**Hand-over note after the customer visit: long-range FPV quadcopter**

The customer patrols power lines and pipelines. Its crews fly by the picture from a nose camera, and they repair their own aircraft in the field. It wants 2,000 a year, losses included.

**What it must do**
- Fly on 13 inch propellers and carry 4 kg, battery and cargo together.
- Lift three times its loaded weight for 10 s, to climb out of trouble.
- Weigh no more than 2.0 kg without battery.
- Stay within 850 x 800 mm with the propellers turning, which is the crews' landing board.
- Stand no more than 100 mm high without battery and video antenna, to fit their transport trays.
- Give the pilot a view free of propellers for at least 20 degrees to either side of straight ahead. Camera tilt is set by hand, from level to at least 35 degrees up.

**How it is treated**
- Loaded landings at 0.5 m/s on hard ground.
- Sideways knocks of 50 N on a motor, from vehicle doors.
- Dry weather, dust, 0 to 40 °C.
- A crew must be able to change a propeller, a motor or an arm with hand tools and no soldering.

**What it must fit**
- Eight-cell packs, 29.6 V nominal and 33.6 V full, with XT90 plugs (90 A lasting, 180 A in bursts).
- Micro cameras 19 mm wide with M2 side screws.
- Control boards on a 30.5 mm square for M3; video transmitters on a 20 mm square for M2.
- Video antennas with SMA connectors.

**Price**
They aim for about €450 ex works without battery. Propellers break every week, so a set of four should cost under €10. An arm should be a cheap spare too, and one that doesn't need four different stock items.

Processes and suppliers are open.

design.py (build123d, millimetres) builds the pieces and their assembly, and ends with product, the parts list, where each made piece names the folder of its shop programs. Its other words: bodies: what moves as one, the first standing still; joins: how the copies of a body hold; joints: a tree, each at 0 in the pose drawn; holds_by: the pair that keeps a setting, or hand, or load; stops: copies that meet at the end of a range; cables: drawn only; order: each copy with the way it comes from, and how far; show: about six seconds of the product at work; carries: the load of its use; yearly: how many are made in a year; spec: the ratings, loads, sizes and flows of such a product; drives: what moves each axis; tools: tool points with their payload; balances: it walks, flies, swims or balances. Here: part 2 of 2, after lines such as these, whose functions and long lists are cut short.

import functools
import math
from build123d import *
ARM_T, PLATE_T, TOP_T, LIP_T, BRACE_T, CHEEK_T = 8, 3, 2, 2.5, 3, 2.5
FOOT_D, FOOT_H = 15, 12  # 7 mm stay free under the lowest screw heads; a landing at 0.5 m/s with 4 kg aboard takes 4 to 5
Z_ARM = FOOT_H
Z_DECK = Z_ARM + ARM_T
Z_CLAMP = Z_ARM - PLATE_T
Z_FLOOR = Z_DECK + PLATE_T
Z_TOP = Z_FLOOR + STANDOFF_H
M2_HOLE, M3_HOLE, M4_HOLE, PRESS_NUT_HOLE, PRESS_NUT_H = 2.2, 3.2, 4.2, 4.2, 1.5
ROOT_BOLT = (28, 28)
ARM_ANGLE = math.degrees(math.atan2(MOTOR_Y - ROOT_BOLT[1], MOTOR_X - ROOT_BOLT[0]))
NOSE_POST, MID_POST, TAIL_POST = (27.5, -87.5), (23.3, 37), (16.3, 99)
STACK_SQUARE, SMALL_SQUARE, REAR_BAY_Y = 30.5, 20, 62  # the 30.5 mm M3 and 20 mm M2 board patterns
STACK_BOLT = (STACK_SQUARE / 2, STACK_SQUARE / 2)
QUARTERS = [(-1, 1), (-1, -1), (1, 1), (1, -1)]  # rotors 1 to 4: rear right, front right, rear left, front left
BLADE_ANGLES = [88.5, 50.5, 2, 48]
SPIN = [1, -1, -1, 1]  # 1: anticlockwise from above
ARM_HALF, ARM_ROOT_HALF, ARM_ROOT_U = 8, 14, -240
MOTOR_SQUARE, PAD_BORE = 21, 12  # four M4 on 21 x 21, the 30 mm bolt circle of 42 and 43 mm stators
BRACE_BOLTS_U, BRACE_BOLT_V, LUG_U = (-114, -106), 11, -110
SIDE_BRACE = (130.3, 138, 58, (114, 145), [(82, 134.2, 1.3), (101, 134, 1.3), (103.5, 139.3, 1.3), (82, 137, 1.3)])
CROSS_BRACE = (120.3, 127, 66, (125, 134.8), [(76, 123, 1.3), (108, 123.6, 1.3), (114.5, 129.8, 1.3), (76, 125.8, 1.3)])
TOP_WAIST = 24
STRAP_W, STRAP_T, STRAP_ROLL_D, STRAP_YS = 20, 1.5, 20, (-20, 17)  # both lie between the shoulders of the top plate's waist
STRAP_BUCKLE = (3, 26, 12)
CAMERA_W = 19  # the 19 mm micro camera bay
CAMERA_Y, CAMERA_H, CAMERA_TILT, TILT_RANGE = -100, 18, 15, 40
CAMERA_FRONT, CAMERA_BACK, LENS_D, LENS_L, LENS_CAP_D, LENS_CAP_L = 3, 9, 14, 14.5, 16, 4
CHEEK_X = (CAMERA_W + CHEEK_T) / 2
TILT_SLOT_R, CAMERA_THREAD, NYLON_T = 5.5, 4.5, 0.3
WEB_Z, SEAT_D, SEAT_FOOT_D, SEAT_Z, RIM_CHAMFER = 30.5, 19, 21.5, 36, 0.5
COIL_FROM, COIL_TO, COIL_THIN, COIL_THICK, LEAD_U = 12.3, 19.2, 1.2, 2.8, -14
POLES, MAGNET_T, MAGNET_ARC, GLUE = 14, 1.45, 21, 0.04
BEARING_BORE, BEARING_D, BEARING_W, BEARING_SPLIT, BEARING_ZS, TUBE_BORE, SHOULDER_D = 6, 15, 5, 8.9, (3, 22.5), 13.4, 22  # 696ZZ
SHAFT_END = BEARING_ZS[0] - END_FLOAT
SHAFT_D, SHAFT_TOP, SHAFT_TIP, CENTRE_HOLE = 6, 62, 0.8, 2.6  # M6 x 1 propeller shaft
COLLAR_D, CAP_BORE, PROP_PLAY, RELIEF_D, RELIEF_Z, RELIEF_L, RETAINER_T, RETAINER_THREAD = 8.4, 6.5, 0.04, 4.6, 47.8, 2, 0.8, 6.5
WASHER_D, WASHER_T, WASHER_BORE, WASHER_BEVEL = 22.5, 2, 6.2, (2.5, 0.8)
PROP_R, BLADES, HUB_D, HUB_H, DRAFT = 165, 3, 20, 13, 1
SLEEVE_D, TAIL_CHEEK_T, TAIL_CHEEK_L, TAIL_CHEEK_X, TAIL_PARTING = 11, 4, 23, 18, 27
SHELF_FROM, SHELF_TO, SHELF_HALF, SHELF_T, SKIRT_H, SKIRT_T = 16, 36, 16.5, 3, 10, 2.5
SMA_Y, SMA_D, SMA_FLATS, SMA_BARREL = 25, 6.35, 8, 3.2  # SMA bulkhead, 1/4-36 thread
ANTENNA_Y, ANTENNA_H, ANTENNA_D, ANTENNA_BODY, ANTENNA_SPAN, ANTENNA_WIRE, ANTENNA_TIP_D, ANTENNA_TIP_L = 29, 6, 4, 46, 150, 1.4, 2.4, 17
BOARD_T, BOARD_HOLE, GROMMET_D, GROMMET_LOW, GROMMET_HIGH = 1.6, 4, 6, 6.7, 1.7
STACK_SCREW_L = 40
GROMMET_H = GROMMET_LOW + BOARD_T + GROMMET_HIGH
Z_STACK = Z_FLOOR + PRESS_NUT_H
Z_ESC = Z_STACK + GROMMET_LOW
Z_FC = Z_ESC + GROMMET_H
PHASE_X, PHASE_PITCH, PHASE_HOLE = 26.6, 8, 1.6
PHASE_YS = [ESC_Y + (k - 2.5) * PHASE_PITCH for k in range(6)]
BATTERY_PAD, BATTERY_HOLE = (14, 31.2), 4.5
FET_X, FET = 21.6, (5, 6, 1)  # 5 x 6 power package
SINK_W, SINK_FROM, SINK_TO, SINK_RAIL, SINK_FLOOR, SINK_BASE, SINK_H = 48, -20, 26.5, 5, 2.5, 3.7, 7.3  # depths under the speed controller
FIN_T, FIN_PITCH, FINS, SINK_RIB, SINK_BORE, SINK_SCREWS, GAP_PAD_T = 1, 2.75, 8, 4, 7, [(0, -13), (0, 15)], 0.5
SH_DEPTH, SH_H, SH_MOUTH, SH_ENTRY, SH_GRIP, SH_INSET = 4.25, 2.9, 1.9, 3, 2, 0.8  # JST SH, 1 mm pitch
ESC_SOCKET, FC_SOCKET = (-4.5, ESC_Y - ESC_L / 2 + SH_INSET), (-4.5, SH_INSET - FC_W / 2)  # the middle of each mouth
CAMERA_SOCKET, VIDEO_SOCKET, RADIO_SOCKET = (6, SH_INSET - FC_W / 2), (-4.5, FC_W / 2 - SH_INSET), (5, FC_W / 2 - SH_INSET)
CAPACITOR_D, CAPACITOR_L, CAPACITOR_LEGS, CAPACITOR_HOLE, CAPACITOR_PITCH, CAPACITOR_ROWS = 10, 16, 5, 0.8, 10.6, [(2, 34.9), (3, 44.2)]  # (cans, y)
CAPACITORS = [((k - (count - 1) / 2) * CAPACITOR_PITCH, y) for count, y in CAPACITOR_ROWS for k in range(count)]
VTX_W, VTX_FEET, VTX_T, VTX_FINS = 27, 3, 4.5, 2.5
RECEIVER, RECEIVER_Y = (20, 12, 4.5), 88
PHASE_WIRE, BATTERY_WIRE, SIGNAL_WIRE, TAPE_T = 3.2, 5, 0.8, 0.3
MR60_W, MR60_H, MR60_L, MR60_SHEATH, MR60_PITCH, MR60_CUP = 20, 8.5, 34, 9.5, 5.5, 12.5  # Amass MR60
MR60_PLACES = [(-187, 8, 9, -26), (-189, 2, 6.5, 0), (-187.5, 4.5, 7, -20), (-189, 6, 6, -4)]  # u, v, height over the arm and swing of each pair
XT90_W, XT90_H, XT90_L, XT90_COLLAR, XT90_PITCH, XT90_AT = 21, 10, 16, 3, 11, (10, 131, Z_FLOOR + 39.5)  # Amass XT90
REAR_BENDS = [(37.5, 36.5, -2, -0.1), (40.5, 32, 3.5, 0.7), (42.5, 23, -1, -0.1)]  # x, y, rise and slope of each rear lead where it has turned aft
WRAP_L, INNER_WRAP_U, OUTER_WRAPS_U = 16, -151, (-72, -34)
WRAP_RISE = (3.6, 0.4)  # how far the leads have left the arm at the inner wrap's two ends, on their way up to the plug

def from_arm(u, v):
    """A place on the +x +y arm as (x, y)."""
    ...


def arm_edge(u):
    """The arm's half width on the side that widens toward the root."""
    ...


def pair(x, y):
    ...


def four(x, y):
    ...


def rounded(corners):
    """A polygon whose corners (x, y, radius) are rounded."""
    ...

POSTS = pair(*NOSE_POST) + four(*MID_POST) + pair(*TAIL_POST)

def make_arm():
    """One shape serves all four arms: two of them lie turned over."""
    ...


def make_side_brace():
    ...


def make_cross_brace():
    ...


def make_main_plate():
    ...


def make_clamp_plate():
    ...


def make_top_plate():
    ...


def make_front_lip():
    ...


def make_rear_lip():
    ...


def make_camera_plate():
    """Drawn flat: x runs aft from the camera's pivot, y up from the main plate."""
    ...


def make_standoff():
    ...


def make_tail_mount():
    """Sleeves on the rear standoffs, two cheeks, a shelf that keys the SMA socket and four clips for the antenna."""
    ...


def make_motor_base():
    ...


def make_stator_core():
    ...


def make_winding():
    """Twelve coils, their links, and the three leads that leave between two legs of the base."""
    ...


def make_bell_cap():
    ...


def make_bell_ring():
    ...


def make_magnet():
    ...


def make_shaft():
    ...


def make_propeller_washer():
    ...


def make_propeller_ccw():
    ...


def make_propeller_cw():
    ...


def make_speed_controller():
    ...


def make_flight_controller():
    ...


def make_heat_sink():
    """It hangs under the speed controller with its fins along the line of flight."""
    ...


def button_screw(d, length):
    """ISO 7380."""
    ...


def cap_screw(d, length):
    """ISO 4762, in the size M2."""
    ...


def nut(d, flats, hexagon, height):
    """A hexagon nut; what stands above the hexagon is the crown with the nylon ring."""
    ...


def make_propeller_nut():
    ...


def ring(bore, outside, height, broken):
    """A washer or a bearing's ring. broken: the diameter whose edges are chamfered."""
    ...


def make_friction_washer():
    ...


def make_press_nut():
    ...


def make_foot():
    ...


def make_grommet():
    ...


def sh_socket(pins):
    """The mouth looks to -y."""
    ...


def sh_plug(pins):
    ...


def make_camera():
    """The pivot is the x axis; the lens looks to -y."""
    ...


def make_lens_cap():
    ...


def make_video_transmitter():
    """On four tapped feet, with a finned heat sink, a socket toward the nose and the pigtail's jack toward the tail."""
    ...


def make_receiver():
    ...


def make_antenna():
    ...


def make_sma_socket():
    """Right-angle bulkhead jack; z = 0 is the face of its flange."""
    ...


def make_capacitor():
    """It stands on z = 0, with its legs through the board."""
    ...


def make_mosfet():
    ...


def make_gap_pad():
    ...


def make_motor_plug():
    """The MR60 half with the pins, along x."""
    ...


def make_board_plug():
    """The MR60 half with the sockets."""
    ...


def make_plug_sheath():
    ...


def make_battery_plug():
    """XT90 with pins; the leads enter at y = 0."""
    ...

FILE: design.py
def tape_wrap(edges, rises=(0, 0)):
    """Tape round the arm and its three leads. edges: the arm's wider side at the wrap's two ends; rises: the leads' height over the arm there."""
    top, half = ARM_T + PHASE_WIRE + 0.2, 1.5 * PHASE_WIRE + 0.1
    section = lambda x, edge, rise, t: Plane.YZ.offset(x) * rounded([(-ARM_HALF - t, -t, t), (edge + t, -t, t), (edge + t, ARM_T + t / 2, t), (half + t / 2, top + rise + t, 1 + t),
                                                                   (-half - t / 2, top + rise + t, 1 + t), (-ARM_HALF - t, ARM_T + t / 2, t)])
    ends = list(zip((-WRAP_L / 2, WRAP_L / 2), edges, rises))
    with BuildPart() as wrap:
        loft([section(*end, TAPE_T) for end in ends])
        loft([section(*end, 0) for end in ends], mode=Mode.SUBTRACT)
    return wrap.part


def make_strap():
    """A load strap as it is fitted: under the top plate's waist, with its ends rolled up beside it. z = 0 is the plate's underside."""
    r, inside = STRAP_ROLL_D / 2, TOP_WAIST + GLUE
    middle = inside + STRAP_T / 2 + r
    with BuildPart() as strap:
        with BuildSketch(Plane.XZ):
            with Locations((0, -STRAP_T)):
                Rectangle(2 * (inside + STRAP_T), r + STRAP_T, align=(Align.CENTER, Align.MIN))
            Rectangle(2 * inside, 2 * r, align=(Align.CENTER, Align.MIN), mode=Mode.SUBTRACT)
            with Locations(pair(middle, r)):
                Circle(r)
        extrude(amount=STRAP_W / 2, both=True)
        with Locations((middle + r, 0, r)):
            Box(*STRAP_BUCKLE)
    return strap.part


# ======== Places

FLIP = Rot(180, 0, 0)
TURNED_OVER = Rot(0, 180, 0)  # the chamfered face looks down, to where the screws come from
VTX_PORT = Pos(-1, 3.5 - VTX_W / 2, VTX_FEET + VTX_T) * Rot(-90, 0, 0)
RECEIVER_PORT = Pos(-5, -2, RECEIVER[2]) * Rot(-90, 0, 0)


def on_arm(k, u=0, v=0, z=Z_DECK):
    """A place on arm k, with x along the arm."""
    (sx, sy), (x, y) = QUARTERS[k], from_arm(u, v)
    return Pos(sx * x, sy * y, z) * Rot(0, 0, math.degrees(math.atan2(sy * math.sin(math.radians(ARM_ANGLE)), sx * math.cos(math.radians(ARM_ANGLE)))))


ARMS = range(4)
HAND = [sx * sy for sx, sy in QUARTERS]
MOTORS = [on_arm(k) for k in ARMS]
ROTORS = [Pos(MOTORS[k].position) * Rot(0, 0, BLADE_ANGLES[k]) for k in ARMS]
MR60S = [on_arm(k, u, v, Z_DECK + z) * Rot(0, 0, HAND[k] * swing) for k, (u, v, z, swing) in enumerate(MR60_PLACES)]
BRACE_BOLTS = [(k, u, side) for k in ARMS for side in (-1, 1) for u in BRACE_BOLTS_U]
CAMERA = Pos(0, CAMERA_Y, Z_FLOOR + CAMERA_H) * Rot(-CAMERA_TILT, 0, 0)
CAMERA_SCREWS = [CAMERA * Pos(0, 0, z) * Rot(0, side * 90, 0) * Pos(0, 0, CAMERA_W / 2 + CHEEK_T)
                 for side, z in ((1, 0), (-1, 0), (-1, -TILT_SLOT_R))]  # two on the pivot; the third runs in the right plate's lower slot
TAIL = Pos(0, TAIL_POST[1], Z_FLOOR)
SMA = TAIL * Pos(0, SMA_Y, TAIL_PARTING - SHELF_T)
ANTENNA = TAIL * Pos(0, ANTENNA_Y, ANTENNA_H)
VTX, RADIO = Pos(0, REAR_BAY_Y, Z_FLOOR), Pos(0, RECEIVER_Y, Z_FLOOR)
XT90 = Pos(XT90_AT)
on_board = lambda at, z: Pos(*at, z + BOARD_T + SH_H / 2) * Rot(0, 0, 180 * (at[1] > 0))
WIDE_PORTS = [on_board(ESC_SOCKET, Z_ESC), on_board(FC_SOCKET, Z_FC)]
BOARD_PORTS = [on_board(at, Z_FC) for at in (CAMERA_SOCKET, RADIO_SOCKET)]
UNIT_PORTS = [CAMERA * Pos(0, CAMERA_BACK, 0) * Rot(0, 0, 180), RADIO * RECEIVER_PORT]
VIDEO_PORTS = [on_board(VIDEO_SOCKET, Z_FC), VTX * VTX_PORT]  # six pins, so that 12 V can't be plugged into a 5 V unit

if __name__ == "__main__":
    arm, side_brace, cross_brace, camera_plate, standoff = make_arm(), make_side_brace(), make_cross_brace(), make_camera_plate(), make_standoff()
    base, core, winding, cap, bell_ring, magnet, shaft = make_motor_base(), make_stator_core(), make_winding(), make_bell_cap(), make_bell_ring(), make_magnet(), make_shaft()
    outer_ring, inner_ring = ring(BEARING_SPLIT, BEARING_D, BEARING_W, BEARING_D), ring(BEARING_BORE, BEARING_SPLIT, BEARING_W, BEARING_BORE)
    retainer, washer, prop_nut, stack_nut = ring(M3_HOLE, COLLAR_D, RETAINER_T, COLLAR_D), make_propeller_washer(), make_propeller_nut(), nut(3, 5.5, 2.4, 4)
    m3 = {length: button_screw(3, length) for length in (6, 8, 12, 16, 18, 20, STACK_SCREW_L)}
    m4, m2_short, m2_long = button_screw(4, 14), cap_screw(2, 6), cap_screw(2, 8)
    mosfet, gap_pad, spacer, capacitor = make_mosfet(), make_gap_pad(), ring(M2_HOLE, 4, SINK_FLOOR, 4), make_capacitor()
    press_nut, friction_washer, foot, grommet = make_press_nut(), make_friction_washer(), make_foot(), make_grommet()
    motor_plug, board_plug, sheath = make_motor_plug(), make_board_plug(), make_plug_sheath()
    socket_8, plug_8, plug_6, socket_4, plug_4 = sh_socket(8), sh_plug(8), sh_plug(6), sh_socket(4), sh_plug(4)
    outer_wrap = tape_wrap([ARM_HALF] * 2)
    inner_wrap = tape_wrap([arm_edge(INNER_WRAP_U + end * WRAP_L / 2) for end in (-1, 1)], WRAP_RISE)
    mirrored_wrap = mirror(inner_wrap, Plane.XZ)
    strap = make_strap()
    assembly = Compound(children=[
        Pos(0, 0, Z_DECK) * make_main_plate(),  # Main plate-1
        Pos(0, 0, Z_ARM) * TURNED_OVER * make_clamp_plate(),  # Clamp plate-1
        Pos(0, 0, Z_TOP) * make_top_plate(),  # Top plate-1
        Pos(0, NOSE_POST[1], Z_DECK) * TURNED_OVER * make_front_lip(),  # Front lip-1
        Pos(0, TAIL_POST[1], Z_DECK) * TURNED_OVER * make_rear_lip(),  # Rear lip-1
        *[(on_arm(k, z=Z_ARM) if HAND[k] > 0 else on_arm(k) * FLIP) * arm for k in ARMS],  # Arm
        *[Rot(0, 0, turn) * Pos(0, SIDE_BRACE[0], Z_DECK) * side_brace for turn in (90, -90)],  # Side brace
        *[Rot(0, 0, turn) * Pos(0, CROSS_BRACE[0], Z_DECK) * cross_brace for turn in (0, 180)],  # Cross brace
        *[Plane.YZ.location * Pos(CAMERA_Y, Z_FLOOR, side * CHEEK_X - CHEEK_T / 2) * camera_plate for side in (1, -1)],  # Camera plate
        *[Pos(x, y, Z_FLOOR) * standoff for x, y in POSTS],  # Standoff
        TAIL * make_tail_mount(),  # Tail mount-1
        *[Pos(x, y, Z_FLOOR) * press_nut for x, y in four(*ROOT_BOLT) + four(*STACK_BOLT)],  # Press nut
        *[on_arm(k, u, side * BRACE_BOLT_V, Z_DECK + BRACE_T) * press_nut for k, u, side in BRACE_BOLTS],  # Press nut
        *[Pos(x, y, Z_CLAMP) * FLIP * m3[16] for x, y in four(*ROOT_BOLT)],  # Root screw
        *[Pos(x, y, Z_CLAMP) * FLIP * m3[20] for x, y in four(*MID_POST)],  # Post screw
        *[Pos(x, y, Z_CLAMP) * FLIP * m3[STACK_SCREW_L] for x, y in four(*STACK_BOLT)],  # Stack screw
        *[Pos(x, y, Z_DECK - LIP_T) * FLIP * m3[12] for x, y in pair(*NOSE_POST) + pair(*TAIL_POST)],  # Lip screw
        *[Pos(x, y, Z_TOP + TOP_T) * m3[8] for x, y in POSTS],  # Top screw
        *[on_arm(k, u, side * BRACE_BOLT_V, Z_ARM) * FLIP * m3[18] for k, u, side in BRACE_BOLTS],  # Brace screw
        *[on_arm(k, LUG_U, 0, Z_ARM) * foot for k in ARMS],  # Foot
        *[at * base for at in MOTORS],  # Motor base
        *[at * core for at in MOTORS],  # Stator core
        *[at * winding for at in MOTORS],  # Winding
        *[at * Pos(0, 0, z) * outer_ring for at in MOTORS for z in BEARING_ZS],  # Bearing outer ring
        *[at * Pos(0, 0, z) * inner_ring for at in ROTORS for z in BEARING_ZS],  # Bearing inner ring
        *[at * Pos(x, y, -ARM_T) * FLIP * m4 for at in MOTORS for x, y in four(MOTOR_SQUARE / 2, MOTOR_SQUARE / 2)],  # Motor screw
        *[at * shaft for at in ROTORS],  # Shaft
        *[at * cap for at in ROTORS],  # Bell cap
        *[at * bell_ring for at in ROTORS],  # Bell ring
        *[at * Rot(0, 0, pole * 360 / POLES - MAGNET_ARC / 2) * magnet for at in ROTORS for pole in range(POLES)],  # Magnet
        *[at * Pos(0, 0, SHAFT_END - RETAINER_T) * retainer for at in ROTORS],  # Shaft washer
        *[at * Pos(0, 0, SHAFT_END - RETAINER_T) * FLIP * m3[6] for at in ROTORS],  # Shaft screw
        *[at * Pos(0, 0, SEAT_Z) * make_propeller_ccw() for at, spin in zip(ROTORS, SPIN) if spin > 0],  # Propeller CCW
        *[at * Pos(0, 0, SEAT_Z) * make_propeller_cw() for at, spin in zip(ROTORS, SPIN) if spin < 0],  # Propeller CW
        *[at * Pos(0, 0, SEAT_Z + HUB_H) * washer for at in ROTORS],  # Propeller washer
        *[at * Pos(0, 0, SEAT_Z + HUB_H + WASHER_T) * prop_nut for at in ROTORS],  # Propeller nut
        Pos(0, 0, Z_ESC) * make_speed_controller(),  # Speed controller-1
        *[Pos(x, y, Z_ESC) * mosfet for at in PHASE_YS for x, y in pair(FET_X, at)],  # MOSFET
        *[Pos(x, y, Z_ESC - FET[2]) * gap_pad for x, y in pair((SINK_W - SINK_RAIL) / 2, (SINK_FROM + SINK_TO) / 2)],  # Gap pad
        Pos(0, 0, Z_ESC) * make_heat_sink(),  # Heat sink-1
        *[Pos(x, y, Z_ESC - SINK_FLOOR) * spacer for x, y in SINK_SCREWS],  # Sink spacer
        *[Pos(x, y, Z_ESC + BOARD_T) * m2_long for x, y in SINK_SCREWS],  # Sink screw
        Pos(0, 0, Z_FC) * make_flight_controller(),  # Flight controller-1
        *[Pos(x, y, Z_STACK + level * GROMMET_H) * grommet for level in (0, 1) for x, y in four(*STACK_BOLT)],  # Grommet
        *[Pos(x, y, Z_STACK + 2 * GROMMET_H) * stack_nut for x, y in four(*STACK_BOLT)],  # Stack nut
        *[at * socket_8 for at in WIDE_PORTS],  # Harness socket
        *[at * plug_8 for at in WIDE_PORTS],  # Harness plug
        *[at * socket_4 for at in BOARD_PORTS],  # Signal socket
        *[at * plug_4 for at in BOARD_PORTS + UNIT_PORTS],  # Signal plug
        VIDEO_PORTS[0] * sh_socket(6),  # Video socket-1
        *[at * plug_6 for at in VIDEO_PORTS],  # Video plug
        *[Pos(x, y, Z_ESC + BOARD_T) * capacitor for x, y in CAPACITORS],  # Capacitor
        XT90 * make_battery_plug(),  # Battery plug-1
        CAMERA * make_camera(),  # Camera-1
        CAMERA * Rot(90, 0, 0) * Pos(0, 0, LENS_L) * make_lens_cap(),  # Lens cap-1
        *[at * friction_washer for at in CAMERA_SCREWS],  # Friction washer
        *[at * Pos(0, 0, NYLON_T) * m2_short for at in CAMERA_SCREWS],  # Camera screw
        VTX * make_video_transmitter(),  # Video transmitter-1
        *[VTX * Pos(x, y, -PLATE_T) * FLIP * m2_long for x, y in four(SMALL_SQUARE / 2, SMALL_SQUARE / 2)],  # Transmitter screw
        SMA * make_sma_socket(),  # SMA socket-1
        SMA * Pos(0, 0, SHELF_T) * nut(SMA_D, SMA_FLATS, 2, 2),  # SMA nut-1
        RADIO * make_receiver(),  # Receiver-1
        ANTENNA * make_antenna(),  # Antenna-1
        *[at * motor_plug for at in MR60S],  # Motor plug
        *[at * board_plug for at in MR60S],  # Board plug
        *[at * Rot(0, 0, turn) * sheath for at in MR60S for turn in (0, 180)],  # Plug sheath
        *[on_arm(k, u, 0, Z_ARM) * outer_wrap for k in ARMS for u in OUTER_WRAPS_U],  # Outer wrap
        *[on_arm(k, INNER_WRAP_U, 0, Z_ARM) * inner_wrap for k in ARMS if HAND[k] > 0],  # Inner wrap
        *[on_arm(k, INNER_WRAP_U, 0, Z_ARM) * mirrored_wrap for k in ARMS if HAND[k] < 0],  # Mirrored wrap
        *[Pos(0, y, Z_TOP) * strap for y in STRAP_YS],  # Strap
    ])


# ======== Leads

def via(place, point=(0, 0, 0), way=(1, 0, 0), body="frame"):
    """A point of a lead and its direction there, given in the coordinates of a place."""
    at = (place * Pos(point)).position
    return [body, [round(v, 2) for v in at], [round(v, 3) for v in ((place * Pos(Vector(point) + Vector(way))).position - at).normalized()]]


def free(x, y, z, *way):
    return via(Pos(), (x, y, z), way)


def between(start, end):
    """The point where a lead's two arcs from one point to the next meet."""
    a, out, b, into = (Vector(v) for v in start[1:] + end[1:])
    along, spread = (b - a).dot(out + into), 2 - 2 * out.dot(into)
    leg = (b - a).length ** 2 / (along + math.sqrt(along ** 2 + spread * (b - a).length ** 2))
    near, far = a + out * leg, b - into * leg
    return free(*(near + far) / 2, *(far - near))


def lead(d, colour, *points):
    through = [points[0]]
    for start, end in zip(points, points[1:]):
        straight = (Vector(end[1]) - Vector(start[1])).get_angle(Vector(start[2])) < 1
        through += [end] if straight or start[0] != end[0] else [between(start, end), end]
    return {"d": d, "finish": f"{COLOURS[colour]} rubber", "through": through}


def motor_lead(k, n):
    """From the winding along the arm, under the wraps, to a pin of the motor's plug. n: -1, 0 or 1 across the arm."""
    lie = lambda u, rise=0, slope=0: via(MOTORS[k], (u, n * (PHASE_WIRE + 0.1), PHASE_WIRE / 2 + 0.1 + rise), (-1, 0, slope))
    return lead(PHASE_WIRE, "black", lie(LEAD_U - PHASE_WIRE / 2 + 0.1), lie(LUG_U), lie(INNER_WRAP_U + WRAP_L / 2 + 3),
                lie(INNER_WRAP_U - WRAP_L / 4, 0.55 * WRAP_RISE[0], 0.37),
                *[via(MR60S[k], (x, n * MR60_PITCH, 0), (-1, 0, 0)) for x in (MR60_L / 2, MR60_CUP)])


def phase_lead(k, n):
    """From a pad of the speed controller to a socket of the arm's plug. n: 0 is the pad nearest the nose or tail."""
    sx, sy = QUARTERS[k]
    y, z = PHASE_YS[n if sy < 0 else -1 - n], Z_ESC + BOARD_T + PHASE_WIRE / 2
    if sy < 0:
        way = [free(sx * PHASE_X, y, z, sx, -0.8, 0), free(sx * (34 + 3.4 * n), -28 + 2 * n, z - 1.5, sx * 0.15, -1, -0.1)]
    else:
        out, aft, up, climb = REAR_BENDS[n]
        way = [free(sx * PHASE_X, y, z, sx, 0, 0), free(sx * out, aft, z + up, 0, 1, climb)]
    return lead(PHASE_WIRE, "black", *way, *[via(MR60S[k], (-x, HAND[k] * (1 - n) * MR60_PITCH, 0)) for x in (MR60_L / 2, MR60_CUP)])


def battery_lead(side, colour):
    x, y = side * BATTERY_PAD[0], BATTERY_PAD[1]
    return lead(BATTERY_WIRE, colour, free(x, y, Z_ESC + BOARD_T, 0, 0, 1), free(x, y, Z_FLOOR + 16, 0, 0, 1), free(x, y + 15.5, Z_FLOOR + 31.5, 0, 1, 0), free(2 + side * 6, 88, Z_FLOOR + 28.5, 0, 1, 0.1),
                free(4.5 + side * 6, 114, Z_FLOOR + 35.5, 0.2, 1, 0.35), via(XT90, (side * XT90_PITCH / 2, 1.5, 0), (0, 1, 0)))


def harness(start, end, colours, turn, over=(), body="frame"):
    """Thin leads side by side from one plug to another. turn: -1 where the plugs face each other."""
    across = [k - (len(colours) - 1) / 2 for k in range(len(colours))]
    shift = (start * Pos(1, 0, 0)).position.X - start.position.X
    return [lead(SIGNAL_WIRE, colour, via(start, (x, -SH_GRIP, 0), (0, -1, 0)), *[free(p[0] + shift * x, *p[1:]) for p in over],
                 via(end, (turn * x, -SH_GRIP, 0), (0, 1, 0), body)) for x, colour in zip(across, colours)]


# ======== Product

def copies(name, *numbers):
    return [f"{name}-{n}" for n in numbers]


def each(name, count):
    return copies(name, *range(1, count + 1))


def of_arm(name, k, count=1):
    """The copies of a piece that belong to arm k."""
    return copies(name, *range(k * count + 1, (k + 1) * count + 1))


def put(names, way=None, travel=30, **more):
    return {"put": names, **({"from": list(way), "travel": travel} if way else {}), **more}


def heading(place, way):
    return via(place, way=way)[2]


def tapped(d, pitch, start, end, male=False):
    return {"male": male, "d": d, "pitch": pitch, "from": list(start), "to": list(end)}


ABOVE, BELOW = (0, 0, 1), (0, 0, -1)
OVER_CANS = Z_ESC + BOARD_T + CAPACITOR_L + 1.5
THRUST = 54  # newtons a rotor at its peak current
PROPELLERS = ["Propeller CCW-1", "Propeller CW-1", "Propeller CW-2", "Propeller CCW-2"]
INNER_WRAPS = ["Mirrored wrap-1", "Inner wrap-1", "Inner wrap-2", "Mirrored wrap-2"]
FC_SOCKETS = ["Harness socket-2", *each("Signal socket", 2), "Video socket-1"]
BRACE_NUTS = {}
for number, (k, _, side) in enumerate(BRACE_BOLTS, 9):
    BRACE_NUTS.setdefault(f"Side brace-{1 + (QUARTERS[k][0] > 0)}" if side < 0 else f"Cross brace-{1 + (QUARTERS[k][1] < 0)}", []).append(f"Press nut-{number}")
POST_SCREWS = list(zip(copies("Lip screw", 1, 2) + each("Post screw", 4) + copies("Lip screw", 3, 4), each("Standoff", 8)))
# The top screws go in dry, so that the standoffs stay put when the top plate is taken off.
LOCKED = [*zip(each("Root screw", 4) + each("Stack screw", 4) + each("Brace screw", 16), each("Press nut", 24)), *POST_SCREWS, *[(name, "Heat sink-1") for name in each("Sink screw", 2)],
          *zip(each("Shaft screw", 4), each("Shaft", 4)), *[(name, f"Motor base-{k + 1}") for k in ARMS for name in of_arm("Motor screw", k, 4)]]
# Every plate, arm and brace is routed from hot-pressed T700 carbon-epoxy sheet, 60% fibre, with 3K twill faces on a core of unidirectional plies.
# Arms and braces have 70% of the core along their length (80 GPa, 800 MPa); plates have it 0/90/45/-45 (45 GPa, 500 MPa).
# At full thrust an arm's root then carries 55 MPa and its tip rises 4 mm; it rings at 36 Hz. No other sheet may be flown.
CARBON_SHEET = "T700 carbon-epoxy, 60 percent fibre, 3K twill faces"
LENGTHWISE, CROSS_PLIED = "core 70 percent along X", "core 0/90/45/-45"
STRIPS = ("Arm", "Side brace", "Cross brace")
ANODISED = "#303133 anodised"
COLOURS = {"black": "#1e1e1f", "red": "#e0392d", "white": "#e8e8e8", "yellow": "#e8c020", "tan": "#b9805c"}
STATOR = "wound stator 4215, 12 slots, 380 rpm/V, 33.6 V 48 A"
MOSFET = "FDMS86550ET60"
PINS, SOCKETS = "MR60 three-pin plug with sheath, 60 A", "MR60 three-pin socket with sheath, 60 A"


def motor_steps(k):
    """Each magnet is pushed home in its pocket of the comb. Once the glue has cured, the bell is balanced to 0.5 g mm with epoxy putty inside its skirt."""
    one = lambda name: of_arm(name, k)
    bearings = list(zip(of_arm("Bearing outer ring", k, 2), of_arm("Bearing inner ring", k, 2)))
    return [{"group": f"bell {k + 1}", "steps": [put(one("Shaft")), put(one("Bell cap"), ABOVE, 40), put(one("Bell ring"), BELOW), put(of_arm("Magnet", k, POLES), BELOW)]},
            {"group": f"motor {k + 1}", "steps": [put(one("Motor base")), put(list(bearings[0]), BELOW, 15), put(list(bearings[1]), ABOVE, 15), put(one("Stator core") + one("Winding"), ABOVE, 35),
                                                  put([f"@bell {k + 1}"], ABOVE, 40), put(one("Shaft washer"), BELOW, 10), put(one("Shaft screw"), BELOW, 15)]},
            put([f"@motor {k + 1}"], ABOVE), put(of_arm("Motor screw", k, 4), BELOW, 20)]


def post_steps(posts):
    return [step for screw, standoff in posts for step in (put([screw], BELOW), put([standoff], ABOVE))]


def plug_steps(k):
    out, back = heading(MR60S[k], (1, 0, 0)), heading(MR60S[k], (-1, 0, 0))
    sheaths = of_arm("Plug sheath", k, 2)
    return [{"group": f"plugs {k + 1}", "steps": [put(of_arm("Motor plug", k)), put(sheaths[:1], out, 15), put(of_arm("Board plug", k), back, 15), put(sheaths[1:], back, 15)]},
            put([f"@plugs {k + 1}"], ABOVE)]


product = {
    "name": "Long-range FPV quadcopter, 13 inch",
    "yearly": 2000,
    "balances": True,
    "pieces": {
        **{name: {"folder": name.lower().replace(" ", "_"), "material": f"{CARBON_SHEET}, {LENGTHWISE if name in STRIPS else CROSS_PLIED}", "finish": "#3b3c3d plastic"}
           for name in ("Main plate", "Clamp plate", "Top plate", "Front lip", "Rear lip", "Arm", "Camera plate", "Side brace", "Cross brace")},
        "Standoff": {"folder": "standoff", "material": "aluminium 6061-T6", "finish": "aluminium"},
        "Tail mount": {"folder": "tail_mount", "material": "TPU", "finish": "#262728 plastic"},
        "Motor base": {"folder": "motor_base", "material": "aluminium 7075-T6", "finish": ANODISED},
        "Bell cap": {"folder": "bell_cap", "material": "aluminium 7075-T6", "finish": ANODISED},
        "Bell ring": {"folder": "bell_ring", "material": "mild steel S235", "finish": "#262728 paint"},
        "Shaft": {"folder": "shaft", "material": "stainless steel 420", "finish": "stainless steel"},
        "Propeller CCW": {"folder": "propeller_ccw", "material": "PA6-GF30", "finish": "#3e3f41 plastic"},
        "Propeller CW": {"folder": "propeller_cw", "material": "PA6-GF30", "finish": "#3e3f41 plastic"},
        "Propeller washer": {"folder": "propeller_washer", "material": "aluminium 6061-T6", "finish": ANODISED},
        "Speed controller": {"folder": "speed_controller", "material": "FR4", "finish": "black plastic"},
        "Heat sink": {"folder": "heat_sink", "material": "aluminium 6063-T6", "finish": ANODISED},
        "Flight controller": {"folder": "flight_controller", "material": "FR4", "finish": "black plastic"},
        **{name: {"bought": size, "finish": "stainless steel"} for name, size in {
            "Root screw": "ISO7380 M3x16", "Post screw": "ISO7380 M3x20", "Lip screw": "ISO7380 M3x12", "Top screw": "ISO7380 M3x8",
            "Brace screw": "ISO7380 M3x18", "Motor screw": "ISO7380 M4x14", "Shaft screw": "ISO7380 M3x6", "Camera screw": "ISO4762 M2x6", "Transmitter screw": "ISO4762 M2x8",
            "Sink screw": "ISO4762 M2x8", "Press nut": "CLINCH M3", "Stack nut": "ISO10511 M3"}.items()},
        "Stack screw": {"bought": f"button head screw M3 x {STACK_SCREW_L}, threaded to the head", "material": "stainless steel 304", "finish": "stainless steel", "grams": 2,
                        "threads": [tapped(3, 0.5, (0, 0, 0), (0, 0, -STACK_SCREW_L), True)]},
        "Friction washer": {"bought": "NYLON M2", "finish": "black plastic"},
        "Propeller nut": {"bought": "flanged nylon-insert lock nut M6", "material": "cold-heading steel C10C", "finish": "blackened steel", "grams": 3.3,
                          "threads": [tapped(SHAFT_D, 1, (0, 0, 0), (0, 0, 5.6))]},
        "Foot": {"bought": f"FOOT {FOOT_D}x{FOOT_H}"},
        "Bearing outer ring": {"bought": "BEARING 696"},
        "Bearing inner ring": {"bought": "BEARING 696"},
        "Shaft washer": {"bought": "brass washer 3.2 x 8.4 x 0.8", "material": "brass C260", "finish": "brass", "grams": 0.3},
        "Stator core": {"bought": STATOR, "material": "electrical steel M270-35A", "finish": "#35553a paint", "grams": 76},
        "Winding": {"bought": STATOR, "material": "copper", "finish": "#b5532e paint", "grams": 38},
        "Magnet": {"bought": "arc magnet N52H 15 x 8.3 x 1.45", "material": "neodymium", "finish": "nickel", "grams": 1.3},
        "Grommet": {"bought": "M3 board grommet 6 x 10", "material": "silicone", "finish": "#c8281e rubber", "grams": 0.2},
        "Harness socket": {"bought": "JST SH socket SM08B", "material": "PA6", "finish": "#e8e2d0 plastic", "grams": 0.2},
        "Harness plug": {"bought": "JST SH plug SHR-08V", "material": "PA6", "finish": "white plastic", "grams": 0.1},
        "Signal socket": {"bought": "JST SH socket SM04B", "material": "PA6", "finish": "#e8e2d0 plastic", "grams": 0.1},
        "Signal plug": {"bought": "JST SH plug SHR-04V", "material": "PA6", "finish": "white plastic", "grams": 0.1},
        "Video socket": {"bought": "JST SH socket SM06B", "material": "PA6", "finish": "#e8e2d0 plastic", "grams": 0.15},
        "Video plug": {"bought": "JST SH plug SHR-06V", "material": "PA6", "finish": "white plastic", "grams": 0.1},
        "Capacitor": {"bought": "hybrid polymer capacitor 220 uF 50 V, 5.2 A ripple at 125 C, 10 x 16", "material": "aluminium", "finish": "black plastic", "grams": 2},
        "MOSFET": {"bought": f"MOSFET {MOSFET}, 60 V 1.65 mOhm, 1 W lost at the rated torque, 5 x 6", "material": "bakelite", "finish": "black plastic", "grams": 0.1},
        "Gap pad": {"bought": "insulating thermal pad 6 W/m K, 5 x 46.5 x 0.6", "material": "silicone", "finish": "#8d9096 rubber", "grams": 0.4},
        "Sink spacer": {"bought": "brass spacer 2.2 x 4 x 2.5", "material": "brass C360", "finish": "brass", "grams": 0.2},
        "Battery plug": {"bought": "XT90 battery plug, 90 A, 180 A burst", "material": "PA6", "finish": "#f5c23c plastic", "grams": 8},
        "Motor plug": {"bought": PINS, "material": "PA6", "finish": "#f5c23c plastic", "grams": 3.5},
        "Board plug": {"bought": SOCKETS, "material": "PA6", "finish": "#f5c23c plastic", "grams": 3.5},
        "Plug sheath": {"bought": "MR60 sheath", "material": "PA6", "finish": "#626466 plastic", "grams": 0.7},
        "Camera": {"bought": "FPV micro camera 19 mm with brass inserts, 5 V 0.6 W", "material": "ABS", "finish": "black plastic", "grams": 9,
                   "threads": [tapped(2, 0.4, (side * CAMERA_W / 2, 0, z), (side * (CAMERA_W / 2 - CAMERA_THREAD), 0, z)) for side in (1, -1) for z in (0, -TILT_SLOT_R)]},
        "Lens cap": {"bought": "lens cap 14 mm", "material": "TPE", "finish": "#262728 plastic", "grams": 0.4},
        "Video transmitter": {"bought": "5.8 GHz video transmitter 20 x 20 with heat sink, 7 to 36 V 5 W", "material": "aluminium", "finish": ANODISED, "grams": 10,
                              "threads": [tapped(2, 0.4, (x, y, 0), (x, y, VTX_FEET + 3)) for x, y in four(SMALL_SQUARE / 2, SMALL_SQUARE / 2)]},

        "SMA socket": {"bought": "SMA bulkhead jack, right-angle", "material": "brass C360", "finish": "nickel", "grams": 4, "threads": [tapped(SMA_D, 0.706, (0, 0, 0), (0, 0, 11), True)]},
        "SMA nut": {"bought": "SMA nut 1/4-36", "material": "brass C360", "finish": "nickel", "grams": 0.4, "threads": [tapped(SMA_D, 0.706, (0, 0, 0), (0, 0, 2))]},
        "Receiver": {"bought": "915 MHz radio receiver in sleeve, 5 V 0.5 W", "material": "FR4", "finish": "black plastic", "grams": 2},
        "Antenna": {"bought": "915 MHz T antenna, 150 mm", "material": "PVC", "finish": "black plastic", "grams": 3},
        **{name: {"bought": "cloth harness tape 16 mm", "material": "fabric", "finish": "#2c2d2e fabric", "grams": 0.3} for name in ("Outer wrap", "Inner wrap", "Mirrored wrap")},
        "Strap": {"bought": "rubber-lined hook-and-loop battery strap with buckle, 20 x 500", "material": "fabric", "finish": "#2c2d2e fabric", "grams": 18},
    },
    "bodies": {
        "frame": ["Main plate-1"],
        **{f"rotor {k + 1}": [PROPELLERS[k], *of_arm("Magnet", k, POLES), *of_arm("Bearing inner ring", k, 2),
                              *[f"{name}-{k + 1}" for name in ("Shaft", "Bell cap", "Bell ring", "Shaft washer", "Shaft screw", "Propeller washer", "Propeller nut")]] for k in ARMS},
        "camera": ["Camera-1", "Lens cap-1", "Signal plug-3", *each("Friction washer", 3), *each("Camera screw", 3)],
    },
    "joins": [
        *[[name, "Main plate-1", "press"] for name in each("Press nut", 8)],
        *[[name, strip, "press"] for strip, nuts in BRACE_NUTS.items() for name in nuts],
        *[[f"{a}-{k + 1}", f"{b}-{k + 1}", how] for k in ARMS for a, b, how in (
            ("Stator core", "Motor base", "glue"), ("Bell cap", "Shaft", "press"), ("Bell ring", "Bell cap", "press"), ("Foot", "Arm", "glue"))],
        *[[name, f"Bell ring-{k + 1}", "glue"] for k in ARMS for name in of_arm("Magnet", k, POLES)],
        *[[name, f"Motor base-{k + 1}", "press"] for k in ARMS for name in of_arm("Bearing outer ring", k, 2)],
        *[[screw, holder, "glue"] for screw, holder in LOCKED],  # medium thread locker, which a hand key undoes
        *[[f"Motor plug-{k + 1}", f"Board plug-{k + 1}", "press"] for k in ARMS],  # held by their sprung pins; each pair hangs on its six leads
        *[[name, f"{plug}-{k + 1}", "press"] for k in ARMS for name, plug in zip(of_arm("Plug sheath", k, 2), ("Motor plug", "Board plug"))],  # they click on
        *[[name, f"Arm-{k + 1}", "glue"] for k in ARMS for name in [INNER_WRAPS[k], *of_arm("Outer wrap", k, 2)]],  # self-adhesive
        *[[name, "Speed controller-1", "solder"] for name in ["Harness socket-1", *each("MOSFET", 12), *each("Capacitor", 5)]],  # the cans also stand in a bead of silicone
        *[[name, "Heat sink-1", "glue"] for name in each("Gap pad", 2)],  # tacky on one face; the screws squeeze it from 0.6 to 0.5
        *[[name, "Flight controller-1", "solder"] for name in FC_SOCKETS],
        *[[plug, socket, "press"] for plug, socket in zip(each("Harness plug", 2) + each("Signal plug", 4) + each("Video plug", 2),  # a friction lock that pulls out by hand
                                                          each("Harness socket", 2) + each("Signal socket", 2) + ["Camera-1", "Receiver-1", "Video socket-1", "Video transmitter-1"])],
        ["Lens cap-1", "Camera-1", "press"],  # pulled off before a flight
        *[[name, "Top plate-1", "glue"] for name in each("Strap", 2)],  # double-sided tape
        ["Antenna-1", "Tail mount-1", "snap"],
        ["Receiver-1", "Main plate-1", "glue"],  # foam tape
    ],
    "joints": [
        *[{"name": f"rotor {k + 1}", "type": "hinge", "on": "frame", "moves": f"rotor {k + 1}", "at": list(MOTORS[k].position), "axis": [0, 0, 1]} for k in ARMS],
        {"name": "camera tilt", "type": "hinge", "on": "frame", "moves": "camera", "at": list(CAMERA.position), "axis": [-1, 0, 0], "range": [-CAMERA_TILT, TILT_RANGE - CAMERA_TILT],
         "holds_by": ["Friction washer-1", "Camera plate-1"]},  # the screws are eased to set it, then drawn tight
    ],
    "stops": [{"joint": "camera tilt", "at": end - CAMERA_TILT, "between": ["Camera screw-3", "Camera plate-2"]} for end in (0, TILT_RANGE)],
    # 380 rpm/V gives 0.025 N m an ampere: 0.8 N m at 32 A, 1.2 N m at 48 A. At 9,000 rpm a propeller takes 1.1 N m and lifts 50 N.
    # Six ribs under its hub lie in the grooves of the bell cap's seat and take the peak torque at 9 MPa, however far the nylon relaxes; the lock nut, drawn to 2.5 N m, only holds it down.
    # The controllers hold each rotor to 9,400 rpm, where its propeller takes those 48 A, and the four together to 175 A from the pack for 10 s, and to 90 A for longer.
    "drives": [{"joint": f"rotor {k + 1}", "by": [f"Stator core-{k + 1}", of_arm("Magnet", k, POLES)[0]], "rated": 0.8, "peak": 1.2, "speed": 54000, "brake": False} for k in ARMS],
    "tools": [{"on": "Top plate-1", "at": [0, 0, Z_TOP + TOP_T], "payload_kg": 4}],  # an estimate for battery and cargo, which the pilot straps on
    "carries": [{"on": ["Top plate-1"], "newtons": 40}],
    # Rails
    #   VBAT  eight-cell pack, 29.6 V (33.6 V full), 25 A in a hover at 5.9 kg, 90 A lasting, 175 A for 10 s: XT90 plug, two 10 AWG leads, speed controller.
    #         Five 220 uF capacitors bear 26 A of ripple at 125 C (the bridges make 12 A in a hover and 27 A at the lasting limit, and the pack takes part of it); a 36 V suppressor clamps the bus.
    #         As is usual on such aircraft the bridges have no fuse: four shunts report the pack's current to all four controllers, which limit it, and to the flight controller.
    #   10 V  0.1 A, step-down converter on the speed controller: the four gate drivers, and through a 3.3 V regulator their four controllers
    #   FEED  VBAT behind a 2 A fuse on the speed controller, 0.4 A through the eight-wire harness: the flight controller's two converters
    #   12 V  0.6 A, step-down converter with its own current limit on the flight controller: video transmitter
    #   5 V   0.6 A, step-down converter on the flight controller: camera, receiver, spare pads, 3.3 V regulator
    #         On the bench the USB socket feeds this rail through a diode; another, ahead of the converter, keeps that off the pack's rail.
    #   3.3 V 0.3 A, regulator on the flight controller: processor, gyroscope and accelerometer, barometer, display chip
    # Loads and sensors
    #   Motors 1 to 4, 48 A peak: one bridge of six 60 V MOSFETs each, three 16 AWG leads to an MR60 pair, three more along the arm; position by back-EMF, no brake or encoder
    #   At 32 A a motor the board loses 28 W; its top and the heat sink, 115 cm2 in the air stream of such a climb, shed that at a rise of 50 K.
    #   A hover loses 5 W (30 K), and 10 s at 48 A add 20 K.
    #   Current signal and four throttle signals: eight-wire harness between the two boards
    #   Camera (5 V, ground, video, menu) and receiver (5 V, ground, serial in and out): one four-wire lead each from the flight controller
    #   Video transmitter (12 V, ground, video, control out, video ground, control in): a six-wire lead from the flight controller
    #   Spare pads for the pilot's satellite receiver, compass and buzzer: 5 V, ground, a serial port, I2C and a switched output
    #   Transmitter to SMA socket, receiver to T antenna: coaxial leads. The pilot screws a video antenna onto the socket before the battery goes on.
    # Stop: the radio's arming switch takes the throttle off all four bridges; pulling the XT90 cuts every rail.
    #       If the radio's signal is lost, the aircraft levels, sinks by its barometer and disarms on the ground; with a satellite receiver it flies home first.
    "cables": [
        *[motor_lead(k, n) for k in ARMS for n in (-1, 0, 1)],
        *[phase_lead(k, n) for k in ARMS for n in range(3)],
        battery_lead(1, "red"), battery_lead(-1, "black"),
        *harness(*WIDE_PORTS, ["red", "black"] + ["white"] * 6, 1, [(FC_SOCKET[0], -31, Z_FC - 1, 0, 0, 1)]),
        *harness(BOARD_PORTS[0], UNIT_PORTS[0], ["red", "black", "yellow", "white"], -1, [(4, -48, Z_FLOOR + 14, 0, -1, -0.3), (0, -70, Z_FLOOR + 9, 0, -1, 0)], "camera"),
        *harness(*VIDEO_PORTS, ["red", "black", "yellow", "white", "black", "white"], -1, [(VIDEO_SOCKET[0], 29.5, OVER_CANS, 0, 1, 0), (-1.5, 47, OVER_CANS, 0, 1, 0), (-1, 52, OVER_CANS - 5, 0, 0, -1)]),
        *harness(BOARD_PORTS[1], UNIT_PORTS[1], ["red", "black", "yellow", "white"], -1,
                 [(RADIO_SOCKET[0], 29.5, OVER_CANS, 0, 1, 0), (RADIO_SOCKET[0], 49, OVER_CANS, 0, 1, 0), (-4, 77, Z_FLOOR + 16, -0.15, 1, -0.1)]),
        lead(2, "tan", via(VTX, (0, VTX_W / 2 + 4, VTX_FEET + VTX_T / 2), (0, 1, 0)), free(3, 97, Z_FLOOR + 11, 0, 1, 0.6), via(SMA, (0, -10, -6), (0, 1, 0))),
        lead(1.2, "black", via(RADIO, (-3, RECEIVER[1] / 2, RECEIVER[2] / 2), (0, 1, 0)), via(ANTENNA, (0, -2 * ANTENNA_D, 0), (0, 1, 0))),
    ],
    "order": [
        put(["Main plate-1"]), put(each("Press nut", 8), ABOVE, 10),
        # The stack screws are left a turn loose, with the clamp plate hanging on their heads, until each arm has slid in onto one of them and has its root screw.
        put(["Clamp plate-1"], BELOW), put(each("Stack screw", 4), BELOW, 45),
        *[step for k in ARMS for step in (put(of_arm("Arm", k), heading(MOTORS[k], (1, 0, 0)), 70), put(of_arm("Root screw", k), BELOW))],
        *[step for strip, nuts in BRACE_NUTS.items() for step in ({"group": strip.lower(), "steps": [put([strip]), put(nuts, ABOVE, 10)]}, put([f"@{strip.lower()}"], ABOVE))],
        put(each("Brace screw", 16), BELOW), put(each("Foot", 4), BELOW, 10),
        # Each screw stands up through the plates as a pilot; one gripper sets its standoff on it and holds that while the driver turns.
        *post_steps(POST_SCREWS[2:6]), put(["Front lip-1"], BELOW, 15), *post_steps(POST_SCREWS[:2]), put(["Rear lip-1"], BELOW, 15), *post_steps(POST_SCREWS[6:]),
        *[step for k in ARMS for step in motor_steps(k)],
        {"group": "heat sink", "steps": [put(["Heat sink-1"]), put(each("Gap pad", 2) + each("Sink spacer", 2), ABOVE, 10)]},
        {"group": "speed controller", "steps": [put(["Speed controller-1"]), put(each("MOSFET", 12), BELOW, 10), put(["Harness socket-1", *each("Capacitor", 5)], ABOVE, 10),
                                                put(each("Grommet", 4), BELOW, 10), put(["@heat sink"], BELOW, 15), put(each("Sink screw", 2), ABOVE, 15)]},
        put(["Video transmitter-1", "Receiver-1"], ABOVE, 40), put(each("Transmitter screw", 4), BELOW, 15),
        put(["@speed controller"], ABOVE, 40),
        {"group": "flight controller", "steps": [put(["Flight controller-1"]), put(FC_SOCKETS, ABOVE, 10), put(copies("Grommet", 5, 6, 7, 8), BELOW, 10)]},
        put(["@flight controller"], ABOVE), put(each("Stack nut", 4), ABOVE, 20),
        {"group": "tail", "steps": [put(["Tail mount-1"]), put(["SMA socket-1"], BELOW), put(["SMA nut-1"], ABOVE, 15), put(["Antenna-1"], BELOW, 10)]},
        put(["@tail"], ABOVE, 45),
        {"group": "nose", "steps": [put(["Camera-1"]), put(["Lens cap-1"], heading(CAMERA, (0, -1, 0)), 10), put(["Signal plug-3"], heading(UNIT_PORTS[0], (0, -1, 0)), 8),
                                    *[put([f"{name}-{n}"], (side, 0, 0), 12) for name in ("Camera plate", "Friction washer", "Camera screw") for n, side in ((1, 1), (2, -1))],
                                    put(["Friction washer-3"], (-1, 0, 0), 12), put(["Camera screw-3"], (-1, 0, 0), 12)]},
        put(["@nose"], ABOVE, 45),
        put([*each("Harness plug", 2), "Signal plug-1"], (0, -1, 0), 6), put(["Signal plug-2", "Video plug-1"], (0, 1, 0), 6), put(["Signal plug-4", "Video plug-2"], ABOVE, 10),
        *[step for k in ARMS for step in plug_steps(k)],
        put(INNER_WRAPS + each("Outer wrap", 8), in_place="wound"),
        put(["Battery plug-1"], ABOVE), {"group": "top", "steps": [put(["Top plate-1"]), put(each("Strap", 2), BELOW)]},
        put(["@top"], ABOVE), put(each("Top screw", 8), ABOVE, 15),
        # Each propeller is balanced on a mandrel first, by sanding the face of its heavy blade.
        put(PROPELLERS, ABOVE, 35), put(each("Propeller washer", 4), ABOVE, 20), put(each("Propeller nut", 4), ABOVE, 20),
    ],
    "show": [
        {"move": {"camera tilt": -CAMERA_TILT}, "seconds": 0.5},
        {"move": {"camera tilt": 20}, "seconds": 0.7},
        {"move": {f"rotor {k + 1}": 360 * SPIN[k] for k in ARMS}, "seconds": 1.5},
        {"move": {f"rotor {k + 1}": 2880 * SPIN[k] for k in ARMS}, "seconds": 3.3, "steady": True},
    ],
    "spec": {"grams": 1900,  # without battery: the 540 g frame, 36 g of straps, some 70 g of leads and an estimate for motors, propellers and electronics
             "volts": 29.6, "watts": 950,
             "loads": [{"on": f"Shaft-{k + 1}", "newtons": THRUST, "way": list(ABOVE)} for k in ARMS]},
}
